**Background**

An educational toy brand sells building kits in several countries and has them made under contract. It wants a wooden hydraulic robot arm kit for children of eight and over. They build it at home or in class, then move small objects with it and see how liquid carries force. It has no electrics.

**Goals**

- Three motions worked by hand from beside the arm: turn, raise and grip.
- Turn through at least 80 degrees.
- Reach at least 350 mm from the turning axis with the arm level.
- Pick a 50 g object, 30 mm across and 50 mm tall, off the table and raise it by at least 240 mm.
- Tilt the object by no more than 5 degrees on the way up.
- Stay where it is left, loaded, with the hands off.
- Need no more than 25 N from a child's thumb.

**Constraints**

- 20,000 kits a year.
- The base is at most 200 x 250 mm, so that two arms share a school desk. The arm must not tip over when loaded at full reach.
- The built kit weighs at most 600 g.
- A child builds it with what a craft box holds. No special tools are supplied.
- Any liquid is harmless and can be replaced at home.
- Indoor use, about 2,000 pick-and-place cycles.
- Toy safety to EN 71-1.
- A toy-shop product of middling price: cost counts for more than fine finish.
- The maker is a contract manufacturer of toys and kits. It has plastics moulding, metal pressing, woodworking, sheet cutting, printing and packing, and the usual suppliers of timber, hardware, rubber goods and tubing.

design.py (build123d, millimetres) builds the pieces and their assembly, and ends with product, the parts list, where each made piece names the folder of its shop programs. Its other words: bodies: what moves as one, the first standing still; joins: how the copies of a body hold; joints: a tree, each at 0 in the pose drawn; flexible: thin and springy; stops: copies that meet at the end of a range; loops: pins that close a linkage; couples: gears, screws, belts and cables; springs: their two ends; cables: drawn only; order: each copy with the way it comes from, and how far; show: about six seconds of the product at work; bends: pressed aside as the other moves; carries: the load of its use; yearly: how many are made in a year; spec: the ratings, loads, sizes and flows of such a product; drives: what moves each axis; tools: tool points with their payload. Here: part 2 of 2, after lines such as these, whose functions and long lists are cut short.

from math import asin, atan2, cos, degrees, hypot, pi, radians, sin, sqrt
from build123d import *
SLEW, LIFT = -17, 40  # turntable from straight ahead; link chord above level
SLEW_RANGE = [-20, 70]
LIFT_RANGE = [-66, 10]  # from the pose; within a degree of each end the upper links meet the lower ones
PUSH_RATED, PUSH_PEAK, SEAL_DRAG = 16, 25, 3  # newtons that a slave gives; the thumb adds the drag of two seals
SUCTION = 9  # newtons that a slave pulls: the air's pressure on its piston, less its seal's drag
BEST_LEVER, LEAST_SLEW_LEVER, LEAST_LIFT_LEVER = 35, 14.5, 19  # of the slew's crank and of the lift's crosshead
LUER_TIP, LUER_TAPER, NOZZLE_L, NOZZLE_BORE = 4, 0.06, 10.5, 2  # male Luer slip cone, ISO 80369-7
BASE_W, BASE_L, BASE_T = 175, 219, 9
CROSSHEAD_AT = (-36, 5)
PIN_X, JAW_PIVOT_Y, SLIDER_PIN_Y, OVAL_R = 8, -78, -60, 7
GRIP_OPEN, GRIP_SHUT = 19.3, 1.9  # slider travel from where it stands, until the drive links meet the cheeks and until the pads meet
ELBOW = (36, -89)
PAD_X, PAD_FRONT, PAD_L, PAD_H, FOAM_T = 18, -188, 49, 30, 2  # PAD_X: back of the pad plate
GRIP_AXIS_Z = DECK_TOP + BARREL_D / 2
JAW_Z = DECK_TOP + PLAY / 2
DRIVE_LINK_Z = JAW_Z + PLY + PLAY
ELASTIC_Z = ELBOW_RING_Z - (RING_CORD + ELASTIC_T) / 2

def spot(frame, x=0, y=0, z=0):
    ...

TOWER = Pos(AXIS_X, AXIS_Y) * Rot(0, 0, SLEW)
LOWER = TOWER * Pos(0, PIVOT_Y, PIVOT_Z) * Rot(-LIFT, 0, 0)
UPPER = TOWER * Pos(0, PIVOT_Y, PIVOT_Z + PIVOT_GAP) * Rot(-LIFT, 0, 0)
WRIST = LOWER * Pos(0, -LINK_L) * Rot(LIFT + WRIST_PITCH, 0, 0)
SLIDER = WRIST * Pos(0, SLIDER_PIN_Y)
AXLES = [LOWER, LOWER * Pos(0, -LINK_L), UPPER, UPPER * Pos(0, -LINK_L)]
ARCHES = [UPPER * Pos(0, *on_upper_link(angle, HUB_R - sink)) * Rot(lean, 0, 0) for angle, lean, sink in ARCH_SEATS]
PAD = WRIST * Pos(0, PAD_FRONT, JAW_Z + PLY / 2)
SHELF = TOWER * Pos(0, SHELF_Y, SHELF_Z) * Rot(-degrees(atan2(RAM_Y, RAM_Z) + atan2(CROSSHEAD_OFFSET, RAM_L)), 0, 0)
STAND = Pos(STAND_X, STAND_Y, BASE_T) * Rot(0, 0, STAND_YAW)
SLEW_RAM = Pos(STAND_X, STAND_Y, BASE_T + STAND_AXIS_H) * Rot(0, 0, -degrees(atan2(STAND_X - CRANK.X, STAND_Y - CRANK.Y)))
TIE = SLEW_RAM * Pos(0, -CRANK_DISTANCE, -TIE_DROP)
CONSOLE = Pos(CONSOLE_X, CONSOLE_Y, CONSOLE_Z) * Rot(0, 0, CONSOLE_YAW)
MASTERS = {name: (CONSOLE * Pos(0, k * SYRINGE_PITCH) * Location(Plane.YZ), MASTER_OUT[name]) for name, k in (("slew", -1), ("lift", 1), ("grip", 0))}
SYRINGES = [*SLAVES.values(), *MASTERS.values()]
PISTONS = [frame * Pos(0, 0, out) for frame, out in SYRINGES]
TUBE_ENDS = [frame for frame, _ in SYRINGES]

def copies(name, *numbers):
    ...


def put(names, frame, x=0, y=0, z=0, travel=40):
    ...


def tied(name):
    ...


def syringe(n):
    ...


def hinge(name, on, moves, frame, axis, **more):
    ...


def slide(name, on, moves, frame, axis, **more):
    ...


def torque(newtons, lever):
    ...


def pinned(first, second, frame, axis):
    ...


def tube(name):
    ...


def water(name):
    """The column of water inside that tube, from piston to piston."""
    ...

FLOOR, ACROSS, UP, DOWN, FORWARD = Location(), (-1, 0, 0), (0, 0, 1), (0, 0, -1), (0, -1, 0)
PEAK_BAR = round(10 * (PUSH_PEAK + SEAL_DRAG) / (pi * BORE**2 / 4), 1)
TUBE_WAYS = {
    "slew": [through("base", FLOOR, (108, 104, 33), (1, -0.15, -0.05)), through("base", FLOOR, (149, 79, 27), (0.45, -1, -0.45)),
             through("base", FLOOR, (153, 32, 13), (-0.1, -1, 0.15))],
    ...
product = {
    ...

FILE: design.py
    "joints": [
        hinge("slew", "base", "turntable", TOWER * Pos(0, 0, BASE_T), UP, range=SLEW_RANGE),
        hinge("lift", "turntable", "lower links", LOWER, ACROSS, range=LIFT_RANGE, holds_by=["Ring-1", "Lower link-1"]),
        hinge("upper links", "turntable", "upper links", UPPER, ACROSS),
        hinge("wrist", "lower links", "wrist", WRIST, ACROSS),
        slide("grip", "wrist", "slider", SLIDER * Pos(0, 0, GRIP_AXIS_Z), FORWARD, range=[-GRIP_OPEN, GRIP_SHUT]),
        *[hinge(f"{name} jaw", "wrist", f"{name} jaw", WRIST * Pos(i * PIN_X, JAW_PIVOT_Y, JAW_Z), UP) for name, i in (("near", 1), ("far", -1))],
        *[hinge(f"{name} drive link", "slider", f"{name} drive link", SLIDER * Pos(i * PIN_X, 0, DRIVE_LINK_Z), UP) for name, i in (("near", 1), ("far", -1))],
        hinge("shelf", "turntable", "shelf", SHELF, ACROSS),
        slide("lift ram", "shelf", "lift plunger", PISTONS[1], UP),
        # The barrel rocks in the stand's hole, between its shoulder and its ring, on no pin
        hinge("slew barrel", "base", "slew barrel", SLEW_RAM, UP),
        slide("slew ram", "slew barrel", "slew plunger", PISTONS[0], UP),
        *[slide(f"{name} master", "base", f"{name} master", piston, UP) for name, piston in zip(MASTERS, PISTONS[3:])],
    ],
    "stops": [
        *[{"joint": "slew", "at": end, "between": ["Crank pin-1", "Base-1"]} for end in SLEW_RANGE],
        {"joint": "grip", "at": -GRIP_OPEN, "between": ["Drive link-1", "Cheek-1"]}, {"joint": "grip", "at": GRIP_SHUT, "between": ["Pad-1", "Pad-2"]},
    ],
    "loops": [
        pinned("upper links", "wrist", AXLES[3], ACROSS),
        pinned("lift plunger", "lower links", LOWER * Pos(0, *CROSSHEAD_AT), ACROSS),
        pinned("slew plunger", "turntable", TIE, UP),  # the tie pulls the crank pin and the thumb plate pushes its ring
        *[pinned(f"{name} drive link", f"{name} jaw", WRIST * Pos(i * ELBOW[0], ELBOW[1], JAW_Z), UP) for name, i in (("near", 1), ("far", -1))],
    ],
    "couples": [{"follows": f"{name} master", "drive": joint, "ratio": -1, "cable": True} for name, joint in (("slew", "slew ram"), ("lift", "lift ram"), ("grip", "grip"))],
    # Hinges are rated at their least lever; the slew by suction, its weaker way, and its peak only by pushing.
    # Slew: 50 g at full reach tip the turntable with 0.34 N m, which makes 0.04 to 0.07 N m of friction on the washers and the post.
    # Grip: 10 N at the slider give 1 N at each pad.
    "drives": [
        {"joint": "slew", "by": ["Barrel-1", "Plunger-1"], "rated": torque(SUCTION, LEAST_SLEW_LEVER), "peak": torque(PUSH_PEAK, LEAST_SLEW_LEVER), "speed": 45},
        {"joint": "lift", "by": ["Barrel-2", "Plunger-2"], "rated": torque(PUSH_RATED, LEAST_LIFT_LEVER), "peak": torque(PUSH_PEAK, LEAST_LIFT_LEVER), "speed": 40},
        {"joint": "grip", "by": ["Barrel-3", "Plunger-3"], "rated": PUSH_RATED, "peak": PUSH_PEAK, "speed": 25},
    ],
    "tools": [{"on": "Deck-1", "at": spot(PAD, 0, PAD_L / 2), "payload_kg": 0.05}],
    "springs": [{"copy": "Jaw elastic-1", "from": ["near drive link", spot(WRIST, *ELBOW, ELASTIC_Z)], "to": ["far drive link", spot(WRIST, -ELBOW[0], ELBOW[1], ELASTIC_Z)]}],
    "bends": [["Jaw elastic-1", "Deck-1"], ["Jaw elastic-1", "Oval plate-1"]],
    # There are no electrics. The supply is the operator's thumb: 1.6 bar at the rated push, 2.3 at the peak.
    # Three closed water circuits: near master to slew, far master to lift, middle master to gripper.
    # Nozzle to nozzle, the gripper's tube is 560 long and the lift's 320; at the far end of the slew, boom down, they need 530 and 300.
    # Their slack lies in loose bights behind the tower, which nothing holds to the base.
    "cables": [*[tube(name) for name in TUBE_WAYS], *[water(name) for name in TUBE_WAYS]],
    "order": [
        {"put": ["Base-1"]},
        put("Post-1", FLOOR, z=1), put("Thrust washer-1", FLOOR, z=1),
        {"group": "turntable", "steps": [
            {"put": ["Tower plate-2"]}, put("Shelf-1", TOWER, x=1), put("Tower plate-1", TOWER, x=1), put("Tower brace-1", TOWER, y=1),
            put("Upper disc-1", TOWER, z=-1), put("Lower disc-1", TOWER, z=-1), put("Disc clip-1", TOWER, y=-1), put("Disc clip-2", TOWER, y=1), put("Crank pin-1", TOWER, z=1)]},
        put("@turntable", FLOOR, z=1),
        *[{"put": [name], "path": [[0, 0, 12], spot(Rot(0, 0, SLEW), 0, -70, 0)]} for name in ("Thrust washer-2", "Collar-1")],
        put(syringe(2), SHELF, z=1, travel=140),
        put("Crosshead-1", SHELF, y=-1), tied("Crosshead band-1"),
        put("Lower link-1", TOWER, x=1), put("Lower link-2", TOWER, x=-1), put("Axle-1", TOWER, x=1, travel=70), put("Ring-1", TOWER, x=1), put("Ring-2", TOWER, x=-1),
        {"group": "wrist", "steps": [
            {"put": ["Deck-1"]}, put(copies("Short pin", 1, 2), WRIST, z=1), put("Oval plate-1", WRIST, z=-1), put(copies("Jaw", 1, 2), WRIST, z=1), put("Oval plate-2", WRIST, z=1),
            put("Slider shoe-1", WRIST, z=1), put(copies("Long pin", 1, 2), WRIST, z=1), put("Oval plate-3", WRIST, z=-1),
            put(copies("Drive link", 1, 2), WRIST, z=1), put(copies("Short pin", 3, 4), WRIST, z=1), put(copies("Ring", 9, 10), WRIST, z=-1),
            put("Oval plate-4", WRIST, z=1), put(syringe(3), WRIST, z=1), put("Slider-1", WRIST, z=1), put("Oval plate-5", WRIST, z=1),
            tied("Slider band-1"), tied("Barrel band-1"), tied("Barrel band-2"), put("Jaw elastic-1", WRIST, z=-1),
            put("Cheek-1", WRIST, x=1), put("Cheek-2", WRIST, x=-1),
            {"group": "near pad", "steps": [{"put": ["Pad plate-1"]}, put("Pad-1", WRIST, x=-1)]},
            {"put": ["@near pad"], "path": [spot(Rot(0, 0, SLEW), -8, 0, 0), [0, 0, 50]]},
            {"group": "far pad", "steps": [{"put": ["Pad plate-2"]}, put("Pad-2", WRIST, x=1)]},
            {"put": ["@far pad"], "path": [spot(Rot(0, 0, SLEW), 8, 0, 0), [0, 0, 50]]}]},
        put("@wrist", WRIST, z=1, travel=60), put("Axle-2", TOWER, x=1, travel=70), put("Ring-3", TOWER, x=1), put("Ring-4", TOWER, x=-1),
        put("Upper link-1", TOWER, x=1), put("Upper link-2", TOWER, x=-1),
        put(copies("Axle", 3, 4), TOWER, x=1, travel=70), put(copies("Ring", 5, 7), TOWER, x=1), put(copies("Ring", 6, 8), TOWER, x=-1),
        *[put(f"Arch brace-{n}", frame, z=1) for n, frame in enumerate(ARCHES, 1)],
        {"group": "slew drive", "steps": [{"put": ["Stand foot-1"]}, put("Stand-1", STAND, z=1), put(syringe(1), SLEW_RAM, y=-1)]},
        put("@slew drive", FLOOR, z=1), tied("Crank tie-1"), put("Ring-11", FLOOR, z=1),
        {"group": "console", "steps": [
            {"put": ["Flange plate-1"]}, *[put(syringe(n), CONSOLE, x=1, travel=90) for n in (4, 5, 6)],
            put("Flange plate-2", CONSOLE, x=1, travel=50), put("Nozzle plate-1", CONSOLE, x=-1),
            put(copies("Console rib", 1, 2), CONSOLE, z=1), put(copies("Console rib", 3, 4), CONSOLE, z=-1)]},
        put("@console", FLOOR, z=1, travel=60),
        # Each tube is filled and bled, and its rings threaded on, before it is pushed home
        *[put(f"Tube end-{n}", TUBE_ENDS[n - 1], z=-1, travel=14) for n in (1, 3, 4, 5, 6)], *[put(name, TUBE_ENDS[0], z=-1) for name in copies("Ring", 12, 14)],
        *[{"put": [name], "path": [[0, 0, -11], spot(Rot(0, 0, SLEW), 0, -70, 0)]} for name in ("Tube end-2", "Ring-13")],
    ],
    "show": [
        {"move": {"grip": -15, "lift": -63}, "seconds": 1.3}, {"move": {"grip": 0}, "seconds": 0.5},
        {"move": {"lift": 5}, "seconds": 1}, {"move": {"slew": 62}, "seconds": 1},
        {"move": {"lift": -55}, "seconds": 0.9}, {"move": {"grip": -15}, "seconds": 0.5},
        {"move": {"slew": 0, "lift": 0, "grip": 0}, "seconds": 1.3},
    ],
    "carries": [{"on": copies("Pad plate", 1, 2), "newtons": 0.5}],
    "spec": {
        "grams": 480,
        "loads": [{"joint": "grip", "newtons": PUSH_PEAK}, *[{"joint": name, "newton_metres": torque(PUSH_PEAK, BEST_LEVER)} for name in ("slew", "lift")],
                  *[{"in": name, "bar": PEAK_BAR} for name in copies("Barrel", 1, 2, 3, 4, 5, 6)]],
        # Each syringe's passage, from its nozzle's mouth to its piston; the tubes join the mouths in pairs.
        "flows": [{"of": "water", "bar": PEAK_BAR, "in": spot(frame, 0, 0, 1 - NOZZLE_L), "out": spot(frame, 0, 0, out - 1), "bore": NOZZLE_BORE} for frame, out in SYRINGES],
    },
}
